Engine rebuilders and machine repair shops still scrub large, oily parts by hand, which ties up a fitter for hours.
We want to sell them a top-loading spray parts washer: a cabinet that sprays hot detergent at parts in a turning basket, which rolls out onto a trolley.

1. Parts up to 1,050 mm across and 500 mm high; 400 kg in all, spread over the basket.
2. Parts are loaded clear of the cabinet, at a height of 650 to 850 mm. One person moves the full basket in or out with less than 200 N, and the lid with less than 100 N.
3. In a ten-minute wash, every side of the load passes the sprays at least 30 times.
4. The bath is water with alkaline detergent at 60 to 80 °C, no more than 210 L. It heats from 15 to 60 °C within an hour, tops itself up, and its heating can't run dry.
5. Chips and sludge must not block the sprays. Dropped parts of 40 mm and more must be recoverable without draining the bath.
6. Spray and basket are switched off before the front of the lid has risen 20 mm.
7. In use, with the trolley in place, it fits a floor space 2,100 mm wide and 3,200 mm deep (mains lead aside), under 2,250 mm of headroom with the lid up.
8. It connects to a five-pin 400 V, 32 A socket, a G1/2 cold water hose and a G1 1/2 drain.
9. We expect to sell 60 a year, at a middle price: customers compare quotes, but won't accept rust.
10. The maker is a sheet-metal and welding shop with some turning. Its largest sheet is 3,000 x 1,500 mm, and there is no money for press tools or moulds.

The designer's answer:

## Loads and the width of a sheet

The basket holds 25 m of 12 mm rod and two hoops, about 32 kg. With 400 kg of parts that is 432 x 9.81 = 4.2 kN, or 1.06 kN on each of four rollers. The worst moment for the drive comes when the first two rollers reach the edge of the turntable.

The 1,500 mm sheet sets the cabinet's width. At 1,400 mm, the tank bottom, bulkhead and chamber floor fold from one blank 1,396 mm wide. That leaves room for a basket of 1,210 mm.

## Where the bath lies

A bath under the whole chamber would be 1,396 x 1,366 mm, and 210 L would stand only 110 mm deep. That is too shallow for an intake with sludge below it and cover above, and the spindle would pass through the liquid. I put the tank across the front, 541 mm from front to back. The full switch, 248 mm above the bottom, gives 1.396 x 0.541 x 0.248 = 187 L. The chamber floor falls 1° forward into it, and the drive stays dry beneath that floor.

Two lift-out drain plates cover the tank. Their slots are 9 mm wide and their finger holes 30 x 50 mm, so anything thicker than 30 mm stays on top.

## Rolling the basket over the rim

Walls as tall as the load, with a flat lid, would put the rim near 1,240 mm, and no basket at 739 mm could roll in. So the front wall stops at 580 mm, the sides rise 8° to the rear, and a deep hood covers the rest.

A trolley standing only on its castors would pass every dip in the floor on to the rail joint. Instead, shoes under its rails rest on the front rim, a hook drops behind the rim, and 19.4 mm dowels enter 20 mm eyes on the turntable. Their cones gather 7 mm of misalignment.

Grooved 50 mm rollers run on 10 mm round tracks, which also guide them sideways. The end stops stand 25 mm above the track, level with the axles, so a roller can't climb them. A drop lock holds the basket on turntable and trolley.

The trolley rails are 30 x 30 x 3 mm tube on bearers 785 mm apart. One roller at mid-span gives 1,060 x 785 / 4 = 208 N·m, about 85 MPa without counting the track.

## Turning it

Support rollers under the rim of the basket would run in falling chips. I use one central spindle in two ball bearings, 95 mm apart, whose housing stands 77 mm above the chamber floor under a lip seal. If the dowels carried nothing, the first rollers would tilt it with 2.1 kN x 0.495 m = 1.05 kN·m, or 11 kN on each bearing.

The housing stands on a folded 5 mm channel, 240 x 100 mm, welded between the side walls. Basket, parts, turntable and gearmotor, 465 kg in all, bend it to about 62 MPa at the housing's hole. The tilt during loading also twists it, which is still to be worked out and tested.

A worm gearmotor below gives 4.7 rpm. A worm of such high ratio can hardly be turned backwards, so a 60 N·m torque limiter lets the operator bring the rails round with about 100 N at the 605 mm hoop.

## Reaching every side

Two fixed pipe sets stand in the rear corners. Each has a riser, an arm above the load and an arm below it, so turning the basket brings the load past jets from the side, above and below. There are 78 nozzles of 1.9 mm. At 3 bar and a discharge coefficient of 0.65 each passes 2.7 L/min, together 210 L/min. That is 1.05 kW in the water, 48% of the pump's 2.2 kW. Its rated 3 bar leave nothing for lift and pipe losses, so its curve has to be checked.

The strainer has 55 slots of 1.5 mm, narrower than the nozzles, and they start 40 mm above the tank bottom. Caps on the arms come off for flushing.

## A lid for one hand

The hood is about 5.5 m² of 1.5 mm sheet and weighs some 75 kg with its beam. Unaided it would need 75 x 9.81 x 0.66 / 1.4 = 350 N at the front. A counterweight on a 400 mm arm would weigh over 120 kg and swing into the pump bay. Four 350 N gas springs do the work outside the walls and stop the lid at 38°.

Shut, its lip hangs 28 mm inside the rim, so spray drains back without a gasket. The lid switch sits 465 mm from the hinge and is pressed 4.3 mm. It is free once the front has risen 4.3 x 1,395 / 465 = 13 mm, with the lip still inside.

## Heat and level

Two 7 kW heaters, the pump and the drive are rated at 16.4 kW, about 24 A a phase before motor losses. One level switch works the fill valve. A second cuts pump and heaters at 150 L, 125 mm above the heaters' axes. An overflow guards against a stuck valve.

## Making sixty a year

Cabinet, lid, spray pipes, turntable, basket and the trolley's rails are 304 stainless. Walls, pan and lid are laser cut, folded and TIG welded, with inside radii of one thickness. The base is sawn 40 x 60 x 3 mm tube. Turntable and basket are sawn bar, laser-cut plate and rolled hoops, welded in jigs. Spray pipes have 3.2 mm walls, so that they can be tapped directly. Spindle, housing, hub and rollers are turned; the housing's seats and neck are bored in one chucking. The trolley's frame is mild steel tube and the control box DC01 sheet, both powder coated after welding.

Pump, gearmotor, heaters, valves, bearings, nozzles, springs, castors, latch and switchgear are bought.

## Order of assembly

Weld base, left wall, bearing channel, pan, right wall, front, spray pipes and rear; passivate and leak test. Fit feet, spindle and seal, gearmotor, turntable, pump, heaters and valves. Hang the lid, then fit its springs. Mount and wire the control box and close the bay. Build trolley and basket last. The base ends and hinge beams share a section and differ by 4 mm in length, so they are marked when sawn. The control box's bracket is marked too, as it could be welded on the wrong way round.

## Check against the brief

1. **Size: met.** 1,202 mm inside the hoop, 582 mm from basket floor to upper nozzles. **Load: to be tested.** I estimate 140 MPa in the basket rods with 440 kg, a tenth more than asked, spread over 800 mm square. On a 450 mm square they would reach yield.
2. **Height: met,** 739 mm, with the trolley wheeled clear; docked, the basket reaches 190 mm into the cabinet. **Basket force: to be tested.** Bush friction takes 4,238 x 0.15 x 10 / 50 = 127 N, and sag at the rail joint adds an estimated 45 N, together 172 N. Rollers of 40 mm would sit the basket 10 mm lower but need 4,238 x 0.15 x 10 / 40 + 45 = 204 N. Bush friction and sag are guesses, so the push has to be tested with 400 kg. **Lid: to be tested,** estimated at 40 to 45 N.
3. **Passes: met at the sides,** 47 in ten minutes. **Middle of top and underside: missed,** as the nearest nozzles there stand 105 and 225 mm from the axis. Even 90° sprays reach only 82 and 133 mm sideways there, so the inner nozzles must lean toward the axis; whether they then cover the middle has to be tested.
4. **Volume: met at rest,** 187 L. The fill valve must stay shut while the pump runs, or the spray that drains back comes on top. **Heating: to be tested.** The water alone takes 187 x 4.19 x 45 / 14 = 2,520 s, or 42 min, but the tank is not insulated. Its outer walls must be, as bare steel at 80 °C burns at a touch, and so must the chamber walls and the hood, which the spray heats as much. The lid has 55 N to spare at its front, or 55 x 1.4 / (9.81 x 0.66) = 12 kg for 5.5 m², so its springs must be worked out again and its force has to be tested with that weight on it. **Top-up and dry-run guard: met,** with the cut-out 125 mm above the heaters' axes and a thermal cut-out in each. **Temperature: to be tested.** 400 kg of steel at 15 °C cool a 60 °C bath by 45 x 184 / (784 + 184) = 9 °C, so washing must start at 71 °C or more. **Detergent: not shown.** Hot alkali attacks common FKM, so the shaft seal needs a resistant grade.
5. **Blocking: to be tested,** as long slivers may pass the slots. **Dropped parts: missed for thin ones.** A 40 mm washer can slip edgewise through a slot; parts thicker than 30 mm can't. A lift-out mesh tray below the drain plates must catch the thin ones; its mesh has to be tested with chips.
6. **Switch-off: met,** 13 mm, as long as the switch's own spring returns its plunger. If it breaks, spray and basket stay on, so the rising lid must itself force the contacts open, and it has to be checked that this still happens within 20 mm.
7. **Space: met.** 1,850 mm wide with the drain lever open, 2,900 mm deep docked and about 3,140 mm with the trolley drawn back to let the lid shut, 2,010 mm high.
8. **Connections: met,** but the overflow needs a second hose to the drain, so a tee must join the two behind the drain valve. The lid's vent takes a 76 mm steam hose; the buyer has to be asked where it can lead.
9. **Price: not costed;** it has to be, against rival machines, before release. **Rust: to be tested.** Rollers may wear through a coat, so the trolley's tracks are bare stainless, and so are the bolted-on rails, as no coat reaches under the rods. The trolley's frame still relies on its coat, and the basket's lock rubs on the keeper there. That keeper must be stainless too, so that it can't rust where the coat wears off.
10. **Sheet and tooling: met.** The pan's blank is about 1,750 x 1,396 mm. The keyways and the spindle's ground seats need an outside shop.

Some weak spots remain. Heavy parts must go in the middle first: about 50 kg set 500 mm off centre tips the empty basket over its rollers, which stand 315 mm out. Hold-downs must keep it on both pairs of rails. The trolley, an estimated 30 kg, would then tip over its inner castors at (30 x 290 + 32 x 175) / 325 = 44 kg set as far out toward the cabinet, so these castors must stand farther out and the trolley has to be checked for tipping again. While the last axle crosses the joint, the trolley rocks on its shoes, and at 440 kg its outer castors may lift 13 to 23 mm; dowels and hook hold it. A second hook must tie its lower frame to the cabinet's base. The turntable has no index, so the operator lines it up by eye. A catch must hold it within the 7 mm that the cones gather. It clears the lower nozzles by 21 mm, a little less under load.

None of these changes is in the model that follows yet. All of them, and every test and check named above, hold up its release.

design.py (build123d, millimetres) builds the pieces and their assembly, and ends with product, the parts list, where each made piece names the folder of its shop programs. Part 1 of 3:

FILE: design.py
"""Top-loading spray parts washer with a turning basket that rolls out onto a trolley."""

from itertools import pairwise
from math import asin, cos, degrees, hypot, radians, sqrt, tan

from build123d import *


SIDES = (-1, 1)  # left, right
FRONT, RIGHT, BACK, LEFT = (Rot(Z=turn) * Rot(X=90) for turn in (0, 90, 180, 270))  # where z points; y is up
DOWN, OUT, IN = Rot(X=180), {-1: LEFT, 1: RIGHT}, {-1: RIGHT, 1: LEFT}
STANDING, HANGING = (Align.CENTER, Align.CENTER, Align.MIN), (Align.CENTER, Align.CENTER, Align.MAX)

# Stock and standards
SKIN, WALL, PAD, PLATE, BAR, TUBE = 1.5, 2, 4, 6, 10, 30
SQUARE_TUBE, RAIL_TUBE = (TUBE, TUBE, 2), (TUBE, TUBE, 3)
GAP, PLAY = 0.2, 0.5  # in a hole or at a corner that is welded; beside what moves
G_HALF, G_ONE, G_ONE_HALF = 20.96, 33.25, 47.8  # ISO 228 pipe threads G1/2, G1 and G1 1/2
SMALL_SOCKET, LARGE_SOCKET = 27, 56
SPRAY_PIPE, DELIVERY_PIPE, SUCTION_PIPE, VENT_PIPE = (33.7, 3.2), (42.4, 2), (60.3, 2), (76.1, 2)  # ISO 1127
M5_HOLE, M8_HOLE, M10_HOLE, M12_HOLE, GLAND_HOLE, BUTTON_HOLE = 5.5, 9, 11, 13, 20.5, 22.5
PIN, CLIP_GROOVE, CLIP_SLOT, PIN_TAIL = 10, 8, 1.1, 4  # for DIN 6799 clips
LONG_GRIP, LOCK_GRIP, SHORT_GRIP = 3 * (BAR + PLAY), 3 * (PLATE + PLAY), 2 * (PLATE + PLAY)
BUSH, BLOCK, BLOCK_LENGTH, BLOCK_PITCH = 14, 16, 60, 40
END_CAP, WASHER, LOCK_WASHER, WEDGE_WASHER, EARTH_LUG, STUD_FOOT, CABLE = 4, 1, 0.8, 2, 1, 2, 14
COVER_WASHER = (5.3, 10, 0.6)  # DIN 6798 J, locks an M5 screw that clamps only sheet

# Cabinet
WIDTH, DEPTH, LENGTH = 1400, 1370, 1830
INNER = WIDTH - 2 * WALL
BASE_Z, BASE_TUBE = 80, (40, 60, 3)
BASE_W, BASE_TOP, BASE_MID = BASE_TUBE[0], BASE_Z + BASE_TUBE[1], BASE_Z + BASE_TUBE[1] / 2
BASE_CROSS_Y = (520, 1500)
FOOT_PLATE, FOOT_PLATE_Z = (76, 50), 85
RIM_Z, RIM_SLOPE, SIDE_RIM, END_RIM = 580, 8, 40, 15
WALL_SLOPE = RIM_SLOPE - 0.1  # the shut lid lies on the front rim and clears the rear one by 2
RIM, WALL_RIM = (Plane(Pos(Z=RIM_Z) * Rot(X=90 + slope)) for slope in (RIM_SLOPE, WALL_SLOPE))  # across the sloping rims, at their front
RIM_LENGTH = DEPTH / cos(radians(RIM_SLOPE))
TANK_Y, FLOOR_Z, FLOOR_SLOPE = 545, 524, 1  # the floor drains forward into the tank
LEDGE, FRONT_LEDGE, LEDGE_Z, GUSSET_FOOT = (25, 25, 3), (50, 50, 5), 513, 30
DRAIN_PLATE, DRAIN_SLOT, DRAIN_PITCH = (692, 509, 3), (65, 9), (48, 83)
STRAINER = (300, 120, 170)
STRAINER_SLOT, STRAINER_PITCH, STRAINER_SLOTS = 1.5, 5, 55  # finer than the nozzles
BAY_TOP = 535  # the pump housing
HEATER_Y, HEATER_Z, DRAIN_AT = (130, 270), 215, (430, 178)
OVERFLOW_AT = (430, 440)  # keeps the bath below the fill nipple if the valve sticks
HATCH, HATCH_AT, HATCH_SCREWS = (400, 210), (820, 250), 360  # for the gearmotor
FILL_AT, SLUDGE_Z = (250, 500), 157
SENSORS = (83, 390), (105, 340), (55, 320)  # full at 187 L, cut-out at 150 L, temperature
SIDE_BOX, SIDE_BOX_AT, SIDE_GLANDS = (136, 210, 78), (83, 377), ((-78, 46), (-42, 46))
SIDE_BLOCK_Z, LAMP_OUT = 45, 40
RIGHT_GLANDS, LEFT_GLANDS = ((600, 345), (640, 300), (880, 470), (930, 470)), ((600, 280), (1700, 220))
DOCK_Z, COVER_BLOCK_Y, COVER_BLOCK_Z = 556, 1450, 220

# Spray pipes: 78 nozzles pass 210 L/min at 3 bar
RISER_X, RISER_Y, LOW_Z, HIGH_Z = 575, 1210, 582, 1345
STAY_Z, SUCTION_HOSE, DELIVERY_HOSE, HOSE_SQUEEZE = 715, 72, 54, 0.8
LOW_TURN, HIGH_TURN, LOW_ARM, HIGH_ARM = 32, 40, 670, 775
NOZZLE_PITCH = 54
RISER_JETS, HIGH_JETS, LOW_JETS = ([first + k * NOZZLE_PITCH for k in range(count)] for first, count in ((50, 13), (50, 14), (50, 12)))
TEE_SEAT, TEE_END, TEE_WALL, NIPPLE, CAP_THREAD = 22, 33, 5, 40, 18
HEADER_Z, HEADER_BEND, PIPE_END, HOSE, HOSE_LAP = 420, 70, 1350, 100, 40
PUMP_PLATE, PUMP_X, PUMP_Y, PUMP_BOLTS, PUMP_FOOT, PUMP_AXIS = (240, 350), -200, 1650, (200, 100), 10, 112
PUMP_Z, HEADER_RISE = BASE_TOP + BAR + PUMP_AXIS, LOW_Z - TEE_SEAT - HEADER_Z

# Turntable and drive
CENTRE_Y, GAUGE, RAIL_Z, TRACK = DEPTH / 2, 325, 675, 10
TABLE_Z, TABLE_BAR, TABLE_HALF, RAIL_REACH = 627, 40, 300, 495
TABLE_TOP = TABLE_Z + TABLE_BAR
EYE, EYE_LENGTH, DOWEL_COLLAR = (TUBE, 5), 35, 4
HUB, HUB_BORE, HUB_Z, HUB_THREAD = 80, 45, 610, 25
BEAM, BEAM_WALL, BEAM_Z = (240, 100), 5, 455
HOUSING, HOUSING_HIGH, HOUSING_NECK = 110, 150, 74
UPPER_BEARING, UPPER_Z, LOWER_BEARING, LOWER_Z = (50, 90, 20), 114, (40, 80, 18), 20  # 6210 and 6208
COLLAR, SEAL_HIGH, DRIVE_END, DRIVE_LENGTH = 60, 10, 25, 125
SHAFT_GROOVE, BORE_GROOVE = (47, 2.15), (93.5, 3.15)  # DIN 471 and DIN 472
HUB_KEY, HUB_KEY_Z, DRIVE_KEY, DRIVE_KEY_Z = (40, 14, 9, 5.5), 183, (50, 8, 7, 4), -86  # DIN 6885: length, width, height, sunk
GEAR_PCD, GEAR_FLANGE, GEAR_DROP = 150, 10, 82
GEAR_RECESS = (115, 6)  # the H8 centring recess in the output flange of a size 63 worm gearbox
SPIGOT_BORE, SPIGOT_HIGH, SPIGOT_PLAY = 60, 12, 0.05
GEAR_BOLTS = [(x * GEAR_PCD / sqrt(8), y * GEAR_PCD / sqrt(8)) for x in SIDES for y in SIDES]

BASKET_R, BASKET_Y, BASKET_Z, BASKET_HIGH = 605, -365, 715, 75
HOOP, LOW_HOOP, TOP_HOOP, POST, POST_Z, POST_TURN = 4, 30, 20, 20, 25, 25
ROD, ROD_PITCH = 12, 90
ROLLER_Y, ROLLER, ROLLER_FLANGE, ROLLER_WIDE, TREAD = 3.5 * ROD_PITCH, 50, 60, 23, TRACK + 1
AXLE_Z, HORN_Y = RAIL_Z + ROLLER / 2, ROLLER_Y + 28.5  # the horn meets the flanks of a roller's groove
FORK, FORK_AXLE = (30, 50, 3), 35
LOCK_X, KEEPER_X, LOCK_Z, LOCK_LIFT, LOCK_LUG_Y = -65, 31, 36, 21, -6 * ROD_PITCH - ROD / 2
LOCK_R = PLATE * 1.5 + PLAY - LOCK_LUG_Y
TRAVEL, PARKED = CENTRE_Y - BASKET_Y, -50

# Lid, as it lies when shut
LID_WIDTH, LID_TOP, LID_CHAMFER, LID_KNEE, LID_LEAN, LID_OPEN = 1340, 1385, 75, 848, 100, 38
RIB_Z, RIB_DEEP, RIB_HIGH = 985, 25, 70
SIDE_STEP, END_STEP, LIP = 15, 25, 28
STEP_BUTT, STEP_RELIEF = END_STEP - SKIN + GAP, SKIN / 2  # the lid's run-off gathers at its corners, so these are welded tight
HINGE_X, HINGE_Y, HINGE_Z, LUG_R, LUG_HIGH = 450, DEPTH + 25, 790, 15, 35
HANDLE_Z, HANDLE_PITCH, HANDLE_OUT, VENT_Z, LID_EARTH_Z = 745, 180, 45, 1245, 1015
STRUT_X, STRUT_AT, STRUT_PITCH, STRUT_TILT, STRUT_LEAN = 717, (1135, 795), 90, 15, 13
STRUT, STRUT_TUBE, STRUT_EYE = 550, 290, 10
ARM_FRONT, STRUT_GRIP = 80, STRUT_EYE + 2 * PLAY
SWITCH_Y, SWITCH_Z, SWITCH_DEEP, SWITCH_PITCH, FINGER_Z = 930, 685, 30, 20, 720  # EN 50047 switch
FINGER_REACH = (WIDTH - LID_WIDTH + SWITCH_DEEP) / 2 + BLOCK
LATCH_AT, LATCH_BLOCK_Z, BAIL_AT, BAIL, BAIL_LEAN, CATCH_AT = (-38, 560), 552, (-10, -25), 85, 16, (-12, 612)  # the toggle behind the red grip

# Control box
BOX_X, BOX_Y, BOX_Z, BOX_WIDE, BOX_LONG, BOX_HIGH, DOOR = 748, 410, 590, 190, 400, 500, 14
PANEL_X, FASCIA, CONTROLLER_Z, CUT_OUT = BOX_WIDE / 2, (175, 478, 1), 315, 92  # IEC 61554 cut-out
BUTTONS = [(PANEL_X + side * 41, z) for side in SIDES for z in (188, 90)]  # IEC 60947 22 mm devices
BRACKET_Y, BRACKET_WIDE, BRACKET_Z = 270, 140, (-50, 330)
BOX_BOLTS = [(BRACKET_Y + side * 35, z) for side in SIDES for z in (120, 300)]
BOTTOM_GLANDS, REAR_GLANDS = ((55, 60), (115, 60), (115, 115), (55, 115), (85, 170)), ((45, 45), (100, 45), (45, 110))
DIN_Y, DIN_Z, DIN_LENGTH, DIN_STUDS, BOX_EARTH = 210, (410, 210), 320, 300, (BRACKET_Y, 120)
MODULES = (54, 36, 54, 45, 45), (40, 45, 45, 45, 108)  # widths of the switchgear on each rail
DOOR_FRAME, DOOR_EARTH, CAM_FLATS = 25, (330, 80), 20
CAM_LOCK_AT, CAM_DEEP, DOOR_HINGE_Z = (60, 200), DOOR + 2 * PLAY + SKIN, (90, 410)

# Trolley
TROLLEY_X, TROLLEY_Y, TROLLEY_Z = 395, (-955, -170), (155, 620)  # tube centres
TROLLEY_FRONT, TROLLEY_TOP = TROLLEY_Y[0] - TUBE / 2, TROLLEY_Z[1] + TUBE / 2
TRACK_END, STOP_Y = CENTRE_Y - RAIL_REACH - 3, BASKET_Y + PARKED - ROLLER_Y - ROLLER / 2 - 1
PUSH_ARM, PUSH_RISE, TAB = 107, 45, 36
SLEEVE = (12, 1.5)
GUSSET, CASTOR_IN, CASTOR_Z, WHEEL, TRAIL = 140, 35, TROLLEY_Z[0] - TUBE / 2 - PLATE, 100, 35
CASTOR_TURNS = (-55, 25, 18, 15)
HOOK_Y, HOOK_Z, HOOK_LIFT = -70, 595, 16


def rim(y, lift=0, slope=RIM_SLOPE):
    """The point of the sloping rim at y, or lift clear of it."""
    return y, RIM_Z + y * tan(radians(slope)) + lift / cos(radians(slope))


def floor(y):
    return y, FLOOR_Z + (y - TANK_Y) * tan(radians(FLOOR_SLOPE))


def about(y, z, angle):
    return Pos(0, y, z) * Rot(X=angle) * Pos(0, -y, -z)


def folded(t, *points):
    """End view of a folded sheet: one face runs through the points, the metal lies to their left, inside radius t."""
    ways = [(Vector(b) - Vector(a)).normalized() for a, b in pairwise(points)]
    lefts = [way.rotate(Axis.Z, 90) for way in (ways[0], *ways, ways[-1])]
    others = [Vector(p) + (a + b) * (t / (1 + a.dot(b))) for p, (a, b) in zip(points, pairwise(lefts))]
    with BuildSketch() as view:
        Polygon(*points, *reversed(others), align=None)
        for p, q, (a, b) in zip(points[1:], others[1:], pairwise(ways)):
            for corner, radius in zip((q, p) if a.cross(b).Z > 0 else (p, q), (t, 2 * t)):
                fillet(view.vertices().sort_by_distance(corner)[0], radius)
    return view.sketch


def tray(length, width, depth):
    """Sheet with four flanges folded up, lapped corners and corner reliefs."""
    with BuildPart() as p:
        for plane, half, along, lap in ((Plane.XZ, length / 2, width / 2, 0), (Plane.YZ, width / 2, length / 2, SKIN + GAP)):
            with BuildSketch(plane):
                add(folded(SKIN, (-half, depth), (-half, 0), (half, 0), (half, depth)))
            extrude(amount=along - 2 * SKIN, both=True)
            with BuildSketch(plane), Locations((0, depth / 2 + SKIN)), GridLocations(2 * half - SKIN, 0, 2, 1):
                Rectangle(SKIN, depth - 2 * SKIN)
            extrude(amount=along - lap, both=True)
    return p.part


def plate(t, outline, holes=(), d=0, radius=0):
    """A flat piece: its outline anticlockwise, rounded by radius, with holes of diameter d."""
    with BuildPart() as p:
        with BuildSketch() as view:
            Polygon(*outline, align=None)
            if radius:
                fillet(view.vertices(), radius)
            for hole in holes:
                with Locations(hole):
                    Circle(d / 2, mode=Mode.SUBTRACT)
        extrude(amount=t)
    return p.part


def oblong(length, width):
    return [(x * length / 2, y * width / 2) for x, y in ((-1, -1), (1, -1), (1, 1), (-1, 1))]


def box_tube(w, h, wall):
    with BuildSketch() as view:
        RectangleRounded(w, h, 1.5 * wall)
        offset(amount=-wall, mode=Mode.SUBTRACT)
    return view.sketch


def pipe(d, wall):
    with BuildSketch() as view:
        Circle(d / 2)
        Circle(d / 2 - wall, mode=Mode.SUBTRACT)
    return view.sketch


def sawn(section, length, start=(0, 0), end=(0, 0)):
    """Stock along z from 0 to length; start and end are the angles at which the cuts rise toward x and y."""
    with BuildPart() as p:
        extrude(section, 2 * length, both=True)
        for z, angles, keep in ((0, start, Keep.TOP), (length, end, Keep.BOTTOM)):
            split(bisect_by=Plane((0, 0, z), z_dir=(*(-tan(radians(a)) for a in angles), 1)), keep=keep)
    return p.part


def stepped(*steps, bore=()):
    """A round piece about z; its steps and those of its bore are (diameter, from, to)."""
    with BuildPart() as p:
        with BuildSketch(Plane.XZ):
            for rows, mode in ((steps, Mode.ADD), (bore, Mode.SUBTRACT)):
                for d, low, high in rows:
                    with Locations((0, low)):
                        Rectangle(d / 2, high - low, align=Align.MIN, mode=mode)
        revolve(axis=Axis.Z)
    return p.part


def ring(bore, outside, high):
    return stepped((outside, 0, high), bore=[(bore, 0, high)])


# Cabinet: TIG welded stainless steel


def make_base_end():
    return sawn(box_tube(*BASE_TUBE), INNER)


def make_base_side():
    return sawn(box_tube(*BASE_TUBE), LENGTH - 2 * BASE_W)


def make_base_cross():
    return sawn(box_tube(*BASE_TUBE), INNER - 2 * BASE_W)


def make_foot_plate():  # tapped M16
    return plate(BAR, oblong(*FOOT_PLATE), [(0, 0)], 16)


def make_pump_plate():  # tapped M10
    return plate(BAR, oblong(*PUMP_PLATE), oblong(*PUMP_BOLTS), 10)


def make_tank_pan():
    """Tank bottom, bulkhead and chamber floor in one sheet; the drive stays dry beneath the floor."""
    with BuildPart() as p:
        with BuildSketch(Plane.YZ):
            add(folded(WALL, (WALL, BASE_TOP), (TANK_Y, BASE_TOP), floor(TANK_Y), floor(DEPTH - WALL)))
        extrude(amount=INNER / 2, both=True)
        for x, y, d in ((0, CENTRE_Y, HOUSING), *((side * RISER_X, RISER_Y, SPRAY_PIPE[0]) for side in SIDES)):
            with Locations(Pos(x, *floor(y)) * Rot(X=FLOOR_SLOPE)):
                Hole((d + GAP / 2) / 2, 2 * WALL)
        with Locations(Pos(PUMP_X, TANK_Y, PUMP_Z) * BACK):
            Hole((SUCTION_PIPE[0] + GAP) / 2, 2 * WALL)
    return p.part


def side_wall(*holes):
    """The right wall, its outer face at x = 0; holes are (diameter, places)."""
    with BuildPart() as p:
        with BuildSketch(Plane.YZ):
            Polygon((0, BASE_Z), (LENGTH, BASE_Z), (LENGTH, BAY_TOP), (DEPTH, BAY_TOP), *(rim(y, -2 * WALL, WALL_SLOPE) for y in (DEPTH, 0)), align=None)
            for d, places in holes:
                with Locations(*places):
                    Circle(d / 2, mode=Mode.SUBTRACT)
        extrude(amount=-WALL)
        with BuildSketch(WALL_RIM.offset(-END_RIM - PLAY)):
            add(folded(WALL, (0, -SIDE_RIM), (0, 0), (-SIDE_RIM, 0), (-SIDE_RIM, -END_RIM)))
        extrude(amount=2 * (END_RIM + PLAY) - RIM_LENGTH)
    return p.part


def make_right_wall():
    return side_wall((GLAND_HOLE, RIGHT_GLANDS), (G_HALF + GAP, [FILL_AT]), (SMALL_SOCKET + GAP, SENSORS))


def make_left_wall():
    sockets = [DRAIN_AT, OVERFLOW_AT, *((y, HEATER_Z) for y in HEATER_Y)]
    screws = [Vector(HATCH_AT) + at for at in oblong(HATCH_SCREWS, BLOCK_PITCH)]
    with BuildPart() as p:
        add(side_wall((GLAND_HOLE, LEFT_GLANDS), (LARGE_SOCKET + GAP, sockets), (M5_HOLE, screws)))
        with BuildSketch(Plane.YZ), Locations(HATCH_AT):
            RectangleRounded(HATCH_SCREWS - 2 * BLOCK, HATCH[1] - 2 * BLOCK, 10)
        extrude(amount=-WALL, mode=Mode.SUBTRACT)
    return p.part.mirror(Plane.YZ)


def make_hatch():
    return plate(WALL, oblong(*HATCH), oblong(HATCH_SCREWS, BLOCK_PITCH), M5_HOLE, 10)


def make_front_wall():
    with BuildPart() as p:
        with BuildSketch(Plane.YZ):
            add(folded(WALL, rim(END_RIM), rim(0), (0, BASE_TOP)))
        extrude(amount=INNER / 2, both=True)
        with Locations(Pos(Z=SLUDGE_Z) * FRONT):
            Hole((SMALL_SOCKET + GAP) / 2, WALL)
    return p.part


def make_rear_wall():
    with BuildPart() as p:
        with BuildSketch(Plane.YZ):
            add(folded(WALL, (DEPTH, BAY_TOP - 25), rim(DEPTH, 0, WALL_SLOPE), rim(DEPTH - END_RIM, 0, WALL_SLOPE)))
        extrude(amount=INNER / 2, both=True)
    return p.part


def angle_bar(w, h, wall):
    return sawn(Polygon((0, 0), (w, 0), (w, wall), (wall, wall), (wall, h), (0, h), align=None), INNER)


def make_ledge():  # under the drain plates and under the pump cover
    return angle_bar(*LEDGE)


def make_front_ledge():  # also takes the push and pull of the trolley
    return angle_bar(*FRONT_LEDGE)


def make_drain_plate():
    width, length, thick = DRAIN_PLATE
    across, along = DRAIN_PITCH
    with BuildPart() as p:
        with BuildSketch():
            RectangleRounded(width, length, 6)
            with Locations([((row % 2 - 0.5) * across / 2, (row - 2.5) * along) for row in (0, 1, 2, 4, 5)]), GridLocations(across, 0, 13, 1):
                SlotOverall(*DRAIN_SLOT, rotation=90, mode=Mode.SUBTRACT)
            with Locations((0, along / 2)), GridLocations(4 * across, 0, 4, 1):
                RectangleRounded(30, 50, 8, mode=Mode.SUBTRACT)  # finger holes
        extrude(amount=thick)
    return p.part


def make_strainer():
    width, out, high = STRAINER
    with BuildPart() as p:
        add(tray(width, 2 * high, out))
        split(bisect_by=Plane.ZX)
        chamfer(p.edges().filter_by(Axis.X).group_by(Axis.Z)[-1].group_by(Axis.Y)[0], WALL + 1)  # clear of the pan's bend
        with BuildSketch(), Locations((0, high / 2 + 10)), GridLocations(STRAINER_PITCH, 0, STRAINER_SLOTS, 1):
            Rectangle(STRAINER_SLOT, high - 60)
        extrude(amount=SKIN, mode=Mode.SUBTRACT)
    return p.part


def make_pump_cover():
    with BuildPart() as p:
        with BuildSketch(Plane.YZ):
            add(folded(WALL, (LENGTH, BASE_TOP + 1), (LENGTH, BAY_TOP), (DEPTH + WALL, BAY_TOP), (DEPTH + WALL, BAY_TOP + 20)))
        extrude(amount=INNER / 2 - PLAY, both=True)
        with Locations(Pos(0, COVER_BLOCK_Y, BAY_TOP), Pos(0, LENGTH, COVER_BLOCK_Z) * BACK), GridLocations(INNER - BLOCK, BLOCK_PITCH, 2, 2):
            Hole(M5_HOLE / 2, WALL)
        with BuildSketch(Plane.XZ.offset(-LENGTH)), Locations((0, 330)), GridLocations(25, 160, 13, 2):
            SlotOverall(130, 8, rotation=90)  # air for the motors
        extrude(amount=WALL, mode=Mode.SUBTRACT)
    return p.part


def tapped(length, pitch, d):
    """Takes two screws, so that none pierces a wet wall or holds in sheet."""
    with BuildPart() as p:
        Box(length, BLOCK, BLOCK, align=HANGING)
        with GridLocations(pitch, 0, 2, 1):
            Hole(d / 2)
    return p.part


def make_tapped_block():
    return tapped(BLOCK_LENGTH, BLOCK_PITCH, 5)


def make_switch_block():
    return tapped(2 * SWITCH_PITCH, SWITCH_PITCH, 4)


def make_nipple_pad():  # backs the wall where the fill valve stands out
    return ring(G_HALF + GAP, 100, PAD)


def make_dock_fork():  # leads a shoe of the trolley toward the turntable's rail
    slot = PLATE / 2 + 3 * PLAY
    return plate(PAD, [(30, 0), (-30, 0), (-25, -45), (-12, -45), (-slot, -30), (-slot, -8), (slot, -8), (slot, -30), (12, -45), (25, -45)])

def make_rim_gusset():  # props the front rim where a shoe of the trolley lies on it
    return plate(PLATE, [(WALL, RIM_Z - 5), (WALL, LEDGE_Z), (GUSSET_FOOT, LEDGE_Z), rim(END_RIM - 2, -WALL), rim(WALL + 3, -WALL)])


# Spray pipes


def make_suction_pipe():
    return sawn(pipe(*SUCTION_PIPE), PIPE_END - TANK_Y + 10)


def make_delivery_pipe():
    return sawn(pipe(*DELIVERY_PIPE), PIPE_END - RISER_Y - TEE_SEAT)


def header_pipe(reach):
    with BuildPart() as p:
        with BuildLine(Plane.XZ):
            FilletPolyline((TEE_SEAT, 0), (reach, 0), (reach, HEADER_RISE), radius=HEADER_BEND)
        with BuildSketch(Plane.YZ.offset(TEE_SEAT)):
            add(pipe(*SPRAY_PIPE))
        sweep()
    return p.part


def make_left_header_pipe():
    return header_pipe(RISER_X + PUMP_X)


def make_right_header_pipe():
    return header_pipe(RISER_X - PUMP_X)


def make_header_stay():  # leads the hose's thrust of 450 N into the beam
    return sawn(Rectangle(TABLE_BAR, BAR), RISER_Y - DELIVERY_PIPE[0] / 2 - TEE_WALL - CENTRE_Y - BEAM[0] / 2)

def make_riser_stay():  # ties a riser to the rear wall where the hinge beam backs it
    side, rear = INNER / 2 - RISER_X, DEPTH - WALL - RISER_Y
    return plate(PLATE, [(22, -1), (side - 10, rear), (side - 90, rear), (-10, 20)], [(0, 0)], SPRAY_PIPE[0] + GAP)


def spray_pipe(length, jets, **cuts):
    """Tapped M8 x 1 toward +x for the nozzles."""
    with BuildPart() as p:
        add(sawn(pipe(*SPRAY_PIPE), length, **cuts))
        with BuildSketch(Plane.YZ), Locations([(0, z) for z in jets]):
            Circle(8 / 2)
        extrude(amount=SPRAY_PIPE[0], mode=Mode.SUBTRACT)
    return p.part


def make_riser():
    return spray_pipe(HIGH_Z - LOW_Z - TEE_SEAT, RISER_JETS, end=(-45, 0))


def make_upper_spray_pipe():
    return spray_pipe(HIGH_ARM, HIGH_JETS, start=(45, 0))


def make_lower_spray_pipe():
    return spray_pipe(LOW_ARM, LOW_JETS)


# Turntable and drive; the spindle's heights count from the top of the beam


def make_beam():  # its holes clear the centring ring and the bolts by 1, so it locates neither
    half, deep = BEAM[0] / 2, BEAM[1]
    with BuildPart() as p:
        with BuildSketch(Plane.YZ):
            add(folded(BEAM_WALL, (half, -deep), (half, 0), (-half, 0), (-half, -deep)))
        extrude(amount=INNER / 2, both=True)
        Hole(HOUSING_NECK / 2 + 1)
        with Locations(GEAR_BOLTS):
            Hole(10 / 2 + 1)
    return p.part


def make_tapped_ring():  # lies on the beam, clear of the housing's seam, and takes the gearmotor's M10 bolts
    with BuildPart() as p:
        add(ring(HOUSING + 10, GEAR_PCD + 40, BAR))
        with Locations(GEAR_BOLTS):
            Hole(10 / 2)
    return p.part


def make_bearing_housing():  # bearing seats K7, neck H8
    (_, upper, wide), (_, lower, narrow), (groove, slot) = UPPER_BEARING, LOWER_BEARING, BORE_GROOVE
    bore = [(HOUSING_NECK, 0, HOUSING_HIGH), (lower - 0.01, LOWER_Z - 2, HOUSING_HIGH), (lower + 2, LOWER_Z + narrow + 2, HOUSING_HIGH),
            (upper - 0.01, UPPER_Z, HOUSING_HIGH), (groove, UPPER_Z + wide, UPPER_Z + wide + slot)]
    with BuildPart() as p:
        add(stepped((HOUSING, 0, HOUSING_HIGH), bore=bore))
        foot, *_, top = p.edges().filter_by(GeomType.CIRCLE).group_by(Axis.Z)
        chamfer([*top, foot.sort_by(SortBy.RADIUS)[0]], 1)
    return p.part


def make_centring_ring():  # lies in the gearmotor's flange and enters the housing's neck, so the hollow shaft runs in line with the bearings
    recess, deep = GEAR_RECESS
    low = -BEAM_WALL - deep
    with BuildPart() as p:
        add(stepped((recess - SPIGOT_PLAY, low, -BEAM_WALL - PLAY), (HOUSING_NECK - SPIGOT_PLAY, low, SPIGOT_HIGH), bore=[(SPIGOT_BORE, low, SPIGOT_HIGH)]))
        rims = p.edges().filter_by(GeomType.CIRCLE).group_by(Axis.Z)
        chamfer([level.sort_by(SortBy.RADIUS)[-1] for level in rims], 0.5)
    return p.part


def make_spindle(unground=0):  # the k5 bearing seats and the seal track are ground
    (upper, _, wide), (lower, _, narrow), (groove, slot) = UPPER_BEARING, LOWER_BEARING, SHAFT_GROOVE
    over = 0.01 + unground
    with BuildPart() as p:
        add(stepped((DRIVE_END - 0.03, -DRIVE_LENGTH, LOWER_Z - 2), (lower + over, LOWER_Z - 2, LOWER_Z + narrow),
                    (upper - 2, LOWER_Z + narrow, UPPER_Z - 8), (upper + over, UPPER_Z - 8, UPPER_Z - slot), (groove, UPPER_Z - slot, UPPER_Z),
                    (upper + over, UPPER_Z, UPPER_Z + wide), (COLLAR + unground, UPPER_Z + wide, HUB_Z - BEAM_Z),
                    (HUB_BORE - 0.04, HUB_Z - BEAM_Z, TABLE_TOP - BEAM_Z - 1)))
        rims = p.edges().filter_by(GeomType.CIRCLE).group_by(Axis.Z)
        chamfer([rims[k].sort_by(SortBy.RADIUS)[-1] for k in (0, 1, -2, -1)], 1)
        for d, z, (length, width, _, sunk) in ((HUB_BORE, HUB_KEY_Z, HUB_KEY), (DRIVE_END, DRIVE_KEY_Z, DRIVE_KEY)):
            with BuildSketch(Plane.YZ.offset(d / 2)), Locations((0, z)):
                SlotOverall(length, width, rotation=90)
            extrude(amount=-sunk, mode=Mode.SUBTRACT)
        with Locations((0, 0, TABLE_TOP - BEAM_Z - 1)):
            Hole(12 / 2, HUB_THREAD)
    return p.part


def make_hub():
    _, width, high, sunk = HUB_KEY
    with BuildPart() as p:
        add(ring(HUB_BORE, HUB, TABLE_TOP - HUB_Z))
        chamfer(p.edges().filter_by(GeomType.CIRCLE), 0.5)
        with BuildSketch():
            Rectangle(HUB_BORE / 2 + high - sunk + GAP, width, align=(Align.MIN, Align.CENTER))
        extrude(amount=TABLE_TOP - HUB_Z, mode=Mode.SUBTRACT)
    return p.part


def make_hub_cap():
    return ring(M12_HOLE, COLLAR, BAR)


def make_table_rail():
    """The horn at its rear end stops a roller of the basket at the height of its axle, so the roller cannot climb it."""
    nose, top, tip = EYE_LENGTH - RAIL_REACH, RAIL_Z - TRACK - TABLE_Z, AXLE_Z - TABLE_Z
    return plate(BAR, [(nose, 0), (HORN_Y + 20, 0), (HORN_Y + 20, top + TRACK), (HORN_Y + 12, tip), (HORN_Y, tip), (HORN_Y, top), (nose, top)])


def make_rail_eye():  # takes a dowel of the trolley, so that both tracks stay in line under a roller
    return sawn(pipe(*EYE), EYE_LENGTH)


def make_table_track():
    return sawn(Circle(TRACK / 2), RAIL_REACH + HORN_Y)


def make_table_bar():
    return sawn(Rectangle(BAR, TABLE_BAR), 2 * GAUGE - BAR)


def make_cross_spoke():
    return sawn(Rectangle(BAR, TABLE_BAR), GAUGE - (BAR + HUB) / 2)


def make_middle_spoke():
    return sawn(Rectangle(BAR, TABLE_BAR), TABLE_HALF - (BAR + HUB) / 2)


def make_diagonal_spoke():
    return sawn(Rectangle(BAR, TABLE_BAR), (TABLE_HALF - BAR / 2) * sqrt(2) - HUB / 2, end=(45, 0))


def keeper(reach, low):
    """The basket's lock climbs the ramp and drops into the notch, whose mouth is the origin."""
    return plate(PLATE, [(-reach, low), (TUBE, low), (55, -30), (55, -22), (15, 0), (PLATE, 0), (PLATE, -18), (-PLATE, -18), (-PLATE, 0),
                         (-20, 0), (-28, TABLE_TOP - RAIL_Z), (-reach, TABLE_TOP - RAIL_Z)], radius=1.5)


def make_table_keeper():
    return keeper(LOCK_R - TABLE_HALF - BAR / 2, TABLE_Z - RAIL_Z)


# Basket


def make_lower_hoop():
    return ring(2 * (BASKET_R - HOOP), 2 * BASKET_R, LOW_HOOP)


def make_upper_hoop():
    return ring(2 * (BASKET_R - HOOP), 2 * BASKET_R, TOP_HOOP)


def make_basket_post():
    return plate(PLATE, oblong(POST, BASKET_HIGH - POST_Z))


def make_basket_rod(row):
    """The rod that lies row pitches from the middle, mitred to the hoop."""
    inside = BASKET_R - HOOP
    mitre = min(round(degrees(asin(row * ROD_PITCH / inside))), 60)
    length = round(2 * sqrt(inside**2 - (row * ROD_PITCH + ROD / 2) ** 2) + ROD * tan(radians(mitre)) - 0.2, 1)
    with BuildPart() as p, Locations((0, 0, -length / 2)):
        add(sawn(Face(Wire.make_circle(ROD / 2)), length, (mitre, 0), (-mitre, 0)))
    return p.part


def make_roller_bracket():
    w, h, wall = FORK
    with BuildPart() as p:
        with BuildSketch():
            Rectangle(w, h, align=(Align.CENTER, Align.MIN))
            with Locations((0, wall)):
                Rectangle(w - 2 * wall, h, align=(Align.CENTER, Align.MIN), mode=Mode.SUBTRACT)
        extrude(amount=(ROD_PITCH - ROD) / 2, both=True)
        with Locations(Pos(Y=FORK_AXLE) * RIGHT):
            Hole(PIN / 2)
    return p.part


def make_roller():
    with BuildPart() as p:
        Cylinder(ROLLER_FLANGE / 2, ROLLER_WIDE)
        chamfer(p.edges().filter_by(GeomType.CIRCLE), 0.5)
        Torus((ROLLER + TREAD) / 2, TREAD / 2, mode=Mode.SUBTRACT)
        Hole(BUSH / 2)
    return p.part


def make_lock_lug():
    """Two stand on the lower rods and guide the lock's blade just above the keeper."""
    seat, flank = ROD - LOCK_Z, ROD / 2 - LOCK_X
    return plate(PLATE, [(-30, seat), (flank, seat), (flank, -66), (112, -66), (112, -12), (12, 14), (-12, 14), (-30, -10)], [(0, 0)], PIN + GAP, 2)


def make_basket_lock():
    """It lies on the middle rod with its blade in a keeper; lifted, its tail meets the next rod."""
    seat, blade = ROD - LOCK_Z, KEEPER_X - LOCK_X
    return plate(PLATE, [(-40, -3), (-40, -13), (10, -13), (45, seat), (blade - 16, seat), (blade - 16, -90), (blade + 16, -90), (blade + 16, -10),
                         (135, -10), (135, 2), (-10, 14)], [(0, 0)], PIN + GAP, 3)


def pin(grip, *head):
    """Its shank runs from z = 0 to grip, where its clip sits."""
    with BuildPart() as p:
        add(stepped(*head, (PIN - 0.05, 0, grip), (CLIP_GROOVE, grip, grip + CLIP_SLOT), (PIN - 0.05, grip + CLIP_SLOT, grip + PIN_TAIL)))
        ends = p.edges().filter_by(GeomType.CIRCLE).sort_by(Axis.Z)
        chamfer([ends[0], ends[-1]], 0.5)
    return p.part


def make_long_pin():
    return pin(LONG_GRIP, (15, -3, 0))


def make_lock_pin():
    return pin(LOCK_GRIP, (15, -3, 0))


def make_short_pin():
    return pin(SHORT_GRIP, (15, -3, 0))


# Lid: TIG welded stainless steel

LID_FOLDS = [(DEPTH, LID_TOP - LID_CHAMFER), (DEPTH - LID_CHAMFER, LID_TOP), (LID_LEAN + LID_CHAMFER, LID_TOP), (LID_LEAN, LID_TOP - LID_CHAMFER), (0, LID_KNEE)]
FRONT_SEAM, REAR_SEAM = ((y, LID_TOP - LID_CHAMFER / 2) for y in (LID_LEAN + LID_CHAMFER / 2, DEPTH - LID_CHAMFER / 2))  # butt welds, ground flush
RIB = [(0, RIB_Z - RIB_HIGH), (-RIB_DEEP, RIB_Z), (0, RIB_Z)]


def on_rim(along, lift=0):
    return tuple(RIM.from_local_coords((0, lift, -along)))[1:]


def lid_panel(*points):
    """A folded panel between the lid's sides, notched for their ribs and lips."""
    with BuildPart() as p:
        with BuildSketch(Plane.YZ):
            add(folded(SKIN, *points))
        extrude(amount=LID_WIDTH / 2 - SKIN, both=True)
        with BuildSketch(Plane.XZ):
            with Locations((LID_WIDTH / 2, 0)):
                Polygon(*reversed(RIB), align=None)
            offset(amount=SKIN + GAP, kind=Kind.INTERSECTION)
            mirror(about=Plane.YZ)
        extrude(amount=-DEPTH, mode=Mode.SUBTRACT)
        with BuildSketch(RIM.offset(SKIN - END_STEP)), GridLocations(LID_WIDTH, 0, 2, 1):
            Rectangle(2 * SIDE_STEP, 2 * LIP)
        extrude(amount=2 * (END_STEP - SKIN) - RIM_LENGTH, mode=Mode.SUBTRACT)
    return p.part


def make_lid_front():
    """Its step lies on the rim and its lip hangs inside it, so spray drains back without a gasket."""
    with BuildPart() as p:
        add(lid_panel(FRONT_SEAM, *LID_FOLDS[3:], rim(0), on_rim(END_STEP), on_rim(END_STEP, -LIP)))
        with Locations(Pos(Z=HANDLE_Z) * FRONT), GridLocations(HANDLE_PITCH, 0, 2, 1):
            Hole(M8_HOLE / 2, SKIN)
    return p.part


def make_lid_top():
    return lid_panel(REAR_SEAM, *LID_FOLDS[1:3], FRONT_SEAM)


def make_lid_back():
    rear = RIM_LENGTH - END_STEP
    with BuildPart() as p:
        add(lid_panel(on_rim(rear, -LIP), on_rim(rear), rim(DEPTH), LID_FOLDS[0], REAR_SEAM))
        for z, d in ((VENT_Z, VENT_PIPE[0] - 2 * VENT_PIPE[1]), (LID_EARTH_Z, M8_HOLE)):
            with Locations(Pos(0, DEPTH, z) * BACK):
                Hole(d / 2, SKIN)
    return p.part


def make_right_lid_side():
    """At each end its step butts against that of the front or the back, and an ear comes down to meet it."""
    with BuildPart() as p:
        with BuildSketch(Plane.XZ):
            add(folded(SKIN, (0, RIM_Z), *RIB, (0, LID_TOP)))
        extrude(amount=-DEPTH)
        with BuildSketch(Plane.YZ) as view:
            Polygon(rim(0, SKIN), rim(DEPTH, SKIN), *LID_FOLDS, align=None)
            fillet(view.vertices().sort_by(Axis.Y)[2:], 2 * SKIN)
        extrude(amount=-2 * RIB_DEEP, mode=Mode.INTERSECT)
        with BuildSketch(RIM.offset(STEP_RELIEF - STEP_BUTT)):
            Rectangle(SIDE_STEP, 2 * (2 * SKIN + STEP_RELIEF))
        extrude(amount=2 * (STEP_BUTT - STEP_RELIEF) - RIM_LENGTH, mode=Mode.SUBTRACT)
        for start, edge in ((STEP_BUTT, [(SKIN - SIDE_STEP, 0)]), (END_STEP + WALL, [(-SIDE_STEP, -LIP), (-SIDE_STEP, 0)])):
            with BuildSketch(RIM.offset(-start)):
                add(folded(SKIN, *edge, (0, 0), (0, LIP)))
            extrude(amount=2 * start - RIM_LENGTH)
    return p.part


def make_left_lid_side():
    return make_right_lid_side().mirror(Plane.YZ)


def make_vent_stub():  # takes a 76 mm steam hose
    return sawn(pipe(*VENT_PIPE), 50)


def make_handle_pad():  # backs the handle and the latch's catch
    half, low = HANDLE_PITCH / 2, CATCH_AT[1] - HANDLE_Z - 20
    return plate(PAD, [(-30, low), (30, low), (half + 30, -30), (half + 30, 30), (-half - 30, 30), (-half - 30, -30)], [(-half, 0), (half, 0)], M8_HOLE, 8)


def make_hinge_beam():  # spreads the hinges' load over the rear wall or the back of the lid
    return sawn(box_tube(*BASE_TUBE), WIDTH)


def hinge_lug(eye):
    with BuildPart() as p:
        with BuildSketch():
            Circle(LUG_R)
            Rectangle(2 * LUG_R, LUG_HIGH, align=(Align.CENTER, Align.MAX))
        extrude(amount=BAR / 2, both=True)
        Hole(eye / 2)
    return p.part


def make_wall_lug():
    return hinge_lug(PIN + GAP)


def make_lid_lug():
    return hinge_lug(BUSH)


def make_strut_pad():
    return plate(PAD, oblong(STRUT_PITCH + 60, 60), [(side * STRUT_PITCH / 2, 0) for side in SIDES], PIN + GAP, 8)


def make_strut_arm():  # leads the thrust of two gas springs into the lid's hinge beam
    with BuildPart() as p:
        add(sawn(box_tube(*SQUARE_TUBE), ARM_FRONT + (DEPTH - STRUT_AT[0]) / cos(radians(STRUT_TILT)), end=(0, STRUT_TILT)))
        with Locations(Pos(Z=ARM_FRONT) * RIGHT), GridLocations(0, STRUT_PITCH, 1, 2):
            Hole((PIN + GAP) / 2)
    return p.part


def strut_pin(wall, mount):
    out = STRUT_X - STRUT_GRIP / 2 - wall - mount
    return pin(STRUT_GRIP, (PIN, 1 - out - mount, -out), (18, -out, 0))


def make_wall_strut_pin():
    return strut_pin(WIDTH / 2, PAD)


def make_lid_strut_pin():
    return strut_pin(LID_WIDTH / 2, TUBE)


def make_switch_finger():  # its striker screw is set to press the lid switch 4 of its 6 mm
    return plate(PAD, [(0, -30), (FINGER_REACH + 14, -14), (FINGER_REACH + 14, 14), (0, 30)], [(FINGER_REACH, 0)], M8_HOLE, 3)


# Control box; its origin is the front lower corner of the face that is bolted on


def make_box_bracket():
    foot, half = WIDTH / 2 - BOX_X, BRACKET_WIDE / 2
    with BuildPart() as p:
        with BuildSketch(Plane.XY.offset(BRACKET_Z[0])), Locations((0, BRACKET_Y)):
            add(folded(PAD, (foot, -half), (0, -half), (0, half), (foot, half)))
        extrude(amount=BRACKET_Z[1] - BRACKET_Z[0])
        with Locations(RIGHT), Locations(*BOX_BOLTS, BOX_EARTH):
            Hole(M8_HOLE / 2, PAD)
    return p.part


def panel_holes():
    with BuildSketch() as view:
        with Locations((PANEL_X, CONTROLLER_Z)):
            Rectangle(CUT_OUT, CUT_OUT)
        with Locations(BUTTONS):
            Circle(BUTTON_HOLE / 2)
    return view.sketch


def make_box_shell():
    with BuildPart() as p:
        with BuildSketch(Plane.XY.offset(SKIN)):
            add(folded(SKIN, (BOX_WIDE, BOX_LONG - DOOR_FRAME), (BOX_WIDE, BOX_LONG), (0, BOX_LONG), (0, 0), (BOX_WIDE, 0), (BOX_WIDE, DOOR_FRAME)))
        extrude(amount=BOX_HIGH - 2 * SKIN)
        with BuildSketch(Plane.XZ):
            add(panel_holes())
        extrude(amount=-SKIN, mode=Mode.SUBTRACT)
        with Locations(RIGHT):
            with Locations(*BOX_BOLTS, BOX_EARTH):
                Hole(M8_HOLE / 2, SKIN)
            with Locations([(DIN_Y, z) for z in DIN_Z]), GridLocations(DIN_STUDS, 0, 2, 1):
                Hole(5 / 2, SKIN)
        with Locations(Pos(Y=BOX_LONG) * FRONT), Locations(*REAR_GLANDS):
            Hole(GLAND_HOLE / 2, SKIN)
    return p.part


def make_box_top(holes=()):
    return plate(SKIN, [(0, 0), (BOX_WIDE, 0), (BOX_WIDE, BOX_LONG), (0, BOX_LONG)], holes, GLAND_HOLE, 2 * SKIN)


def make_box_bottom():
    return make_box_top(BOTTOM_GLANDS)


def make_box_door():
    with BuildPart() as p:
        add(tray(BOX_LONG, BOX_HIGH, DOOR))
        with BuildSketch(), Locations((BOX_LONG / 2 - CAM_LOCK_AT[0], CAM_LOCK_AT[1] - BOX_HIGH / 2)):
            Circle(BUTTON_HOLE / 2)
            Rectangle(CAM_FLATS + GAP, CAM_FLATS + GAP, mode=Mode.INTERSECT)
        extrude(amount=SKIN, mode=Mode.SUBTRACT)
    return p.part


def make_door_sill():  # completes the frame on which the door's gasket bears
    return plate(SKIN, oblong(BOX_LONG - 2 * DOOR_FRAME - GAP, DOOR_FRAME))


def make_fascia():
    with BuildPart() as p:
        with BuildSketch():
            with Locations((PANEL_X, BOX_HIGH / 2)):
                RectangleRounded(*FASCIA[:2], 3)
            add(panel_holes(), mode=Mode.SUBTRACT)
        extrude(amount=FASCIA[2])
    return p.part

def make_side_box():
    """Covers the level switches and the temperature probe, and carries the low-level lamp."""
    long, high, out = SIDE_BOX
    with BuildPart() as p:
        add(tray(long, high, out))
        with Locations(Pos(0, high / 2, out - LAMP_OUT) * BACK):
            Hole(BUTTON_HOLE / 2, SKIN)
        with Locations(Pos(0, -high / 2, out - BLOCK / 2) * FRONT), GridLocations(BLOCK_PITCH, 0, 2, 1):
            Hole(M5_HOLE / 2, SKIN)
        with Locations(Pos(X=-long / 2) * RIGHT):
            with Locations([(z, out - x) for z, x in SIDE_GLANDS]):
                Hole(GLAND_HOLE / 2, SKIN)
            with Locations((SIDE_BLOCK_Z, out - BLOCK / 2)), GridLocations(BLOCK_PITCH, 0, 2, 1):
                Hole(M5_HOLE / 2, SKIN)
    return p.part


# Trolley: MIG welded steel tube, powder coated; its bolted-on rails are bare stainless steel


def make_trolley_leg():
    return sawn(box_tube(*SQUARE_TUBE), TROLLEY_Z[1] - TROLLEY_Z[0], (45, 0), (-45, 0))


def make_trolley_side():
    return sawn(box_tube(*SQUARE_TUBE), TROLLEY_Y[1] - TROLLEY_Y[0], (45, 0), (-45, 0))


def make_trolley_cross():
    return sawn(box_tube(*SQUARE_TUBE), 2 * TROLLEY_X - TUBE)


def make_trolley_bearer():
    with BuildPart() as p:
        add(make_trolley_cross())
        with Locations(Pos(Z=TROLLEY_X - TUBE / 2) * RIGHT), GridLocations(0, 2 * GAUGE, 1, 2):
            Hole((SLEEVE[0] + GAP) / 2)
    return p.part


def make_bearer_sleeve():  # keeps a rail's screw from crushing the bearer
    return sawn(pipe(*SLEEVE), TUBE)


def push_arm(side):
    return sawn(box_tube(*SQUARE_TUBE), PUSH_ARM, (0, PUSH_RISE), (side * 45, 0))


def make_left_push_arm():
    return push_arm(-1)


def make_right_push_arm():
    return push_arm(1)

def make_push_bar():
    return sawn(box_tube(*SQUARE_TUBE), 2 * TROLLEY_X, (45, 0), (-45, 0))


def make_castor_plate():
    corner, tip = -CASTOR_IN - TUBE / 2 + PLATE, GUSSET - CASTOR_IN - TUBE / 2
    return plate(PLATE, [(corner, corner), (tip, corner), (tip, corner + 15), (corner + 15, tip), (corner, tip)], [(0, 0)], M12_HOLE)


def make_trolley_rail():
    return sawn(box_tube(*RAIL_TUBE), TRACK_END - DOWEL_COLLAR - TROLLEY_FRONT)


def make_rail_dowel():  # its cone draws the turntable into line from 7 off
    plug, shank = (TUBE - GAP) / 2 - RAIL_TUBE[2], EYE[0] / 2 - EYE[1] - 0.3
    with BuildPart() as p:
        with BuildSketch(Plane.XZ):
            Polygon((0, -10), (plug - 1, -10), (plug, -9), (plug, 0), (TUBE / 2, 0), (TUBE / 2, DOWEL_COLLAR), (shank, DOWEL_COLLAR), (shank, 20), (3, 38), (0, 38), align=None)
        revolve(axis=Axis.Z)
    return p.part


def make_track_rod():  # stitch welded to its rail from end to end, on both sides
    return sawn(Circle(TRACK / 2), TRACK_END - TROLLEY_FRONT - 20)


def rail_tab(top):
    return plate(PLATE, [(-TAB / 2, -TAB / 2), (TAB / 2, -TAB / 2), (TAB / 2, top), (-TAB / 2, top)], [(0, 0)], M8_HOLE, 2)


def make_front_tab():
    return rail_tab(1.5 * TUBE)


def make_rear_tab():  # lies in front of its bearer, as the front tab does, so the welded rail drops onto any frame
    return rail_tab(TUBE / 2)


def make_rail_stop():
    return plate(PLATE, [(-40, 0), (0, 0), (0, ROLLER / 2), (-12, ROLLER / 2)])


def make_trolley_keeper():
    return keeper(32, TROLLEY_TOP - RAIL_Z)


def make_dock_shoe():  # lies on the cabinet's rim, which then carries the overhanging rail
    outline = [(-88, TROLLEY_TOP), (-88, RIM_Z), (-55, DOCK_Z - 10), (-8, DOCK_Z - 10), rim(-8), rim(END_RIM), (END_RIM, TROLLEY_TOP)]
    return plate(PLATE, [(y - HOOK_Y, z - HOOK_Z) for y, z in outline], [(0, 0)], PIN)


def make_dock_hook():  # rides over the rim and drops behind it; the rail stops tail and nose
    top = TROLLEY_TOP - HOOK_Z
    return plate(PLATE, [(-10, -13), (60, -9), (87.5, -9), (84.5, -24), (92, -24), (125, -5), (125, 4), (8, 14), (-30, top), (-50, top), (-50, 28)], [(0, 0)], PIN, 1)


# Bought: fasteners and fittings


def hexagon(flats, low, high, *steps, bore=()):
    with BuildPart() as p:
        with BuildSketch(Plane.XY.offset(low)):
            RegularPolygon(flats / 2, 6, major_radius=False)
        extrude(amount=high - low)
        if steps:
            add(stepped(*steps))
        if bore:
            add(stepped(*bore), mode=Mode.SUBTRACT)
    return p.part


def make_bolt(d, length, flats, head):
    return hexagon(flats, 0, head, (d, -length, 0))


def make_nut(d, flats, high):
    return hexagon(flats, 0, high, bore=[(d, 0, high)])


def make_lock_nut(d, flats, high, top):
    return hexagon(flats, 0, high, (flats - 1, high, top), bore=[(d, 0, top)])


def make_cap_screw(d, length, head, key):
    with BuildPart() as p:
        add(stepped((d, -length, 0), (head, 0, d)))
        add(hexagon(key, d / 2, d), mode=Mode.SUBTRACT)
    return p.part


def make_clip(bore, outside, thick, mouth):
    with BuildPart() as p:
        add(ring(bore, outside, thick))
        Box(outside, mouth, 2 * thick, align=(Align.MIN, Align.CENTER, Align.CENTER), mode=Mode.SUBTRACT)
    return p.part


def make_key(length, width, high, sunk):
    with BuildPart() as p:
        with BuildSketch(Plane.YZ.offset(-sunk)):
            SlotOverall(length, width, rotation=90)
        extrude(amount=high)
    return p.part


def make_foot():
    with BuildPart() as p:
        with BuildSketch(Plane.XZ):
            Polygon((0, 5), (47, 5), (47, 14), (42, 19), (14, 25), (0, 25), align=None)
        revolve(axis=Axis.Z)
        add(hexagon(22, 25, 37, (16, 37, 115)))
    return p.part


def make_tee(branch):
    """Socket-weld tee: the run along z, the branch toward +x."""
    ports = [(Location(), SPRAY_PIPE), (DOWN, SPRAY_PIPE), (RIGHT, branch)]
    with BuildPart() as p:
        Cylinder(branch[0] / 2 + TEE_WALL, 2 * TEE_END)
        add(RIGHT * stepped((branch[0] + 8, 0, TEE_END)))
        for way, (d, wall) in ports:
            add(way * stepped((d - 2 * wall - (way is RIGHT), 0, TEE_SEAT), (d + GAP, TEE_SEAT, TEE_END)), mode=Mode.SUBTRACT)
    return p.part


def make_pipe_cap():
    with BuildPart() as p:
        add(hexagon(22, CAP_THREAD + 5, CAP_THREAD + 11, (44, 0, CAP_THREAD + 5), bore=[(G_ONE, 0, CAP_THREAD)]))
        chamfer(p.edges().filter_by(GeomType.CIRCLE).group_by(SortBy.RADIUS)[-1], 1.5)
    return p.part


def make_nozzle():  # its short taper thread to DIN 158 seals in three turns and is pushed by 15 N; drawn parallel
    return hexagon(10, 0, 4, (8, -5, 0), (7, 4, 7), bore=[(4, -5, 4), (1.9, 4, 7)])


def make_gland():
    return hexagon(24, 0, 5, (20, -10, 0), (25, 5, 24), bore=[(CABLE, -10, 24)])


def make_earth_lug():
    with BuildPart() as p:
        with BuildSketch():
            Circle(7.5)
            Rectangle(5, 20, align=(Align.CENTER, Align.MAX))
        extrude(amount=EARTH_LUG)
        Hole(8.4 / 2)
        add(Pos(Z=3.5) * FRONT * stepped((6, 12, 22)))
    return p.part


def make_end_cap(w, h, wall):
    with BuildPart() as p:
        with BuildSketch() as cap:
            RectangleRounded(w, h, 1.5 * wall)
        extrude(amount=END_CAP)
        with BuildSketch():
            offset(cap.sketch, 0.04 - wall)
        extrude(amount=-12)
    return p.part


def make_hose_clip(hose):
    d = hose - 2 * HOSE_SQUEEZE
    with BuildPart() as p:
        add(ring(d, d + 2, 12))
        with Locations((0, d / 2 + 5, 6)):
            Cylinder(4.5, 24, rotation=(0, 90, 0))
    return p.part


# Bought machinery: ports and fixings are to size and the rest is in outline


def make_pump():
    """Its origin lies between its feet; hose tails for 60 and 42 mm hose stand in its G2 and G1 1/4 ports."""
    tails, high = PIPE_END + HOSE - 2 * HOSE_LAP - PUMP_Y, HEADER_Z - BASE_TOP - BAR
    with BuildPart() as p:
        Box(PUMP_BOLTS[0] + 30, PUMP_BOLTS[1] + 40, PUMP_FOOT, align=STANDING)
        with GridLocations(*PUMP_BOLTS, 2, 2):
            Hole(M10_HOLE / 2)
        Box(70, 110, PUMP_AXIS + 120, align=STANDING)  # pedestal and terminal box
        with Locations(Pos(Z=PUMP_AXIS) * BACK):
            add(stepped((SUCTION_PIPE[0], tails, -220), (210, -220, -150), (110, -150, -110), (160, -110, 150)))
        with Locations((0, -185, PUMP_AXIS)):
            Cylinder(27, high - PUMP_AXIS + 28, align=STANDING)
        with Locations(Pos(Z=high) * BACK):
            add(stepped((DELIVERY_PIPE[0], tails, -185)))
            add(stepped((36, tails, -185)), mode=Mode.SUBTRACT)
        with Locations((0, -185, PUMP_AXIS)):
            Cylinder(20, high - PUMP_AXIS + 22, align=STANDING, mode=Mode.SUBTRACT)
        with Locations(Pos(Z=PUMP_AXIS) * BACK):
            add(stepped((52, tails, -210), (190, -210, -160)), mode=Mode.SUBTRACT)
    return p.part


def make_gearmotor():
    with BuildPart() as p:
        add(stepped((GEAR_PCD + 30, -GEAR_FLANGE, 0), (80, -GEAR_DROP, -GEAR_FLANGE), bore=[(GEAR_RECESS[0], -GEAR_RECESS[1], 0)]))
        with Locations(GEAR_BOLTS):
            Hole(M10_HOLE / 2)
        with Locations((0, 15, -GEAR_DROP)):
            Box(84, 130, 84)
        with Locations(Pos(0, 50, -GEAR_DROP) * RIGHT):
            add(stepped((56, 0, 80), (118, 80, 300)))
        with Locations((190, 50, -GEAR_DROP)):
            Box(80, 80, 95, align=HANGING)  # terminal box
        add(stepped((40.1, -2 * GEAR_DROP, 0), (70.1, -GEAR_DROP - 10.1, -GEAR_DROP + 10.1)), mode=Mode.SUBTRACT)
    return p.part


def make_output_sleeve():
    _, width, high, sunk = DRIVE_KEY
    with BuildPart() as p:
        add(stepped((40, -46, 46), (70, -10, 10), bore=[(DRIVE_END, -46, 46)]))
        Box(DRIVE_END / 2 + high - sunk + GAP, width, 92, align=(Align.MIN, Align.CENTER, Align.CENTER), mode=Mode.SUBTRACT)
    return p.part


def make_heater():  # one of its three hairpins is drawn
    with BuildPart() as p:
        with BuildLine(Plane.XZ):
            FilletPolyline((-15, -20), (-15, -650), (15, -650), (15, -20), radius=14)
        with BuildSketch(Plane.XY.offset(-20)), Locations((-15, 0)):
            Circle(5)
        sweep()
        add(hexagon(60, 0, 15, (G_ONE_HALF, -20, 0), (85, 15, 85)))
    return p.part


def make_sensor(d, reach):
    return hexagon(24, 0, 8, (d, -reach, -14), (G_HALF, -14, 0), (22, 8, 30))


def make_drain_valve():
    with BuildPart() as p:
        add(hexagon(55, 0, 90, (G_ONE_HALF, -20, 0), (76, 15, 75), bore=[(38, -20, 90), (G_ONE_HALF, 74, 90)]))
        with Locations((0, 0, 45)):
            Sphere(31, mode=Mode.SUBTRACT)
            add(BACK * stepped((14.1, 0, 40)), mode=Mode.SUBTRACT)
        with Locations((-14, 42, 25), (20, 42, 59)):
            Box(8, 28, 8)  # the lever's stops
    return p.part


def make_drain_lever():
    """Ball, stem and lever, shut."""
    with BuildPart() as p:
        Sphere(30.95)
        add(BACK * stepped((14, 0, 52)))
        Cylinder(19, 70, rotation=(0, 90, 0), mode=Mode.SUBTRACT)
        with BuildSketch(Plane.XZ.offset(-52)), Locations((-60, 0)):
            SlotOverall(140, 20)
        extrude(amount=-4)
    return p.part
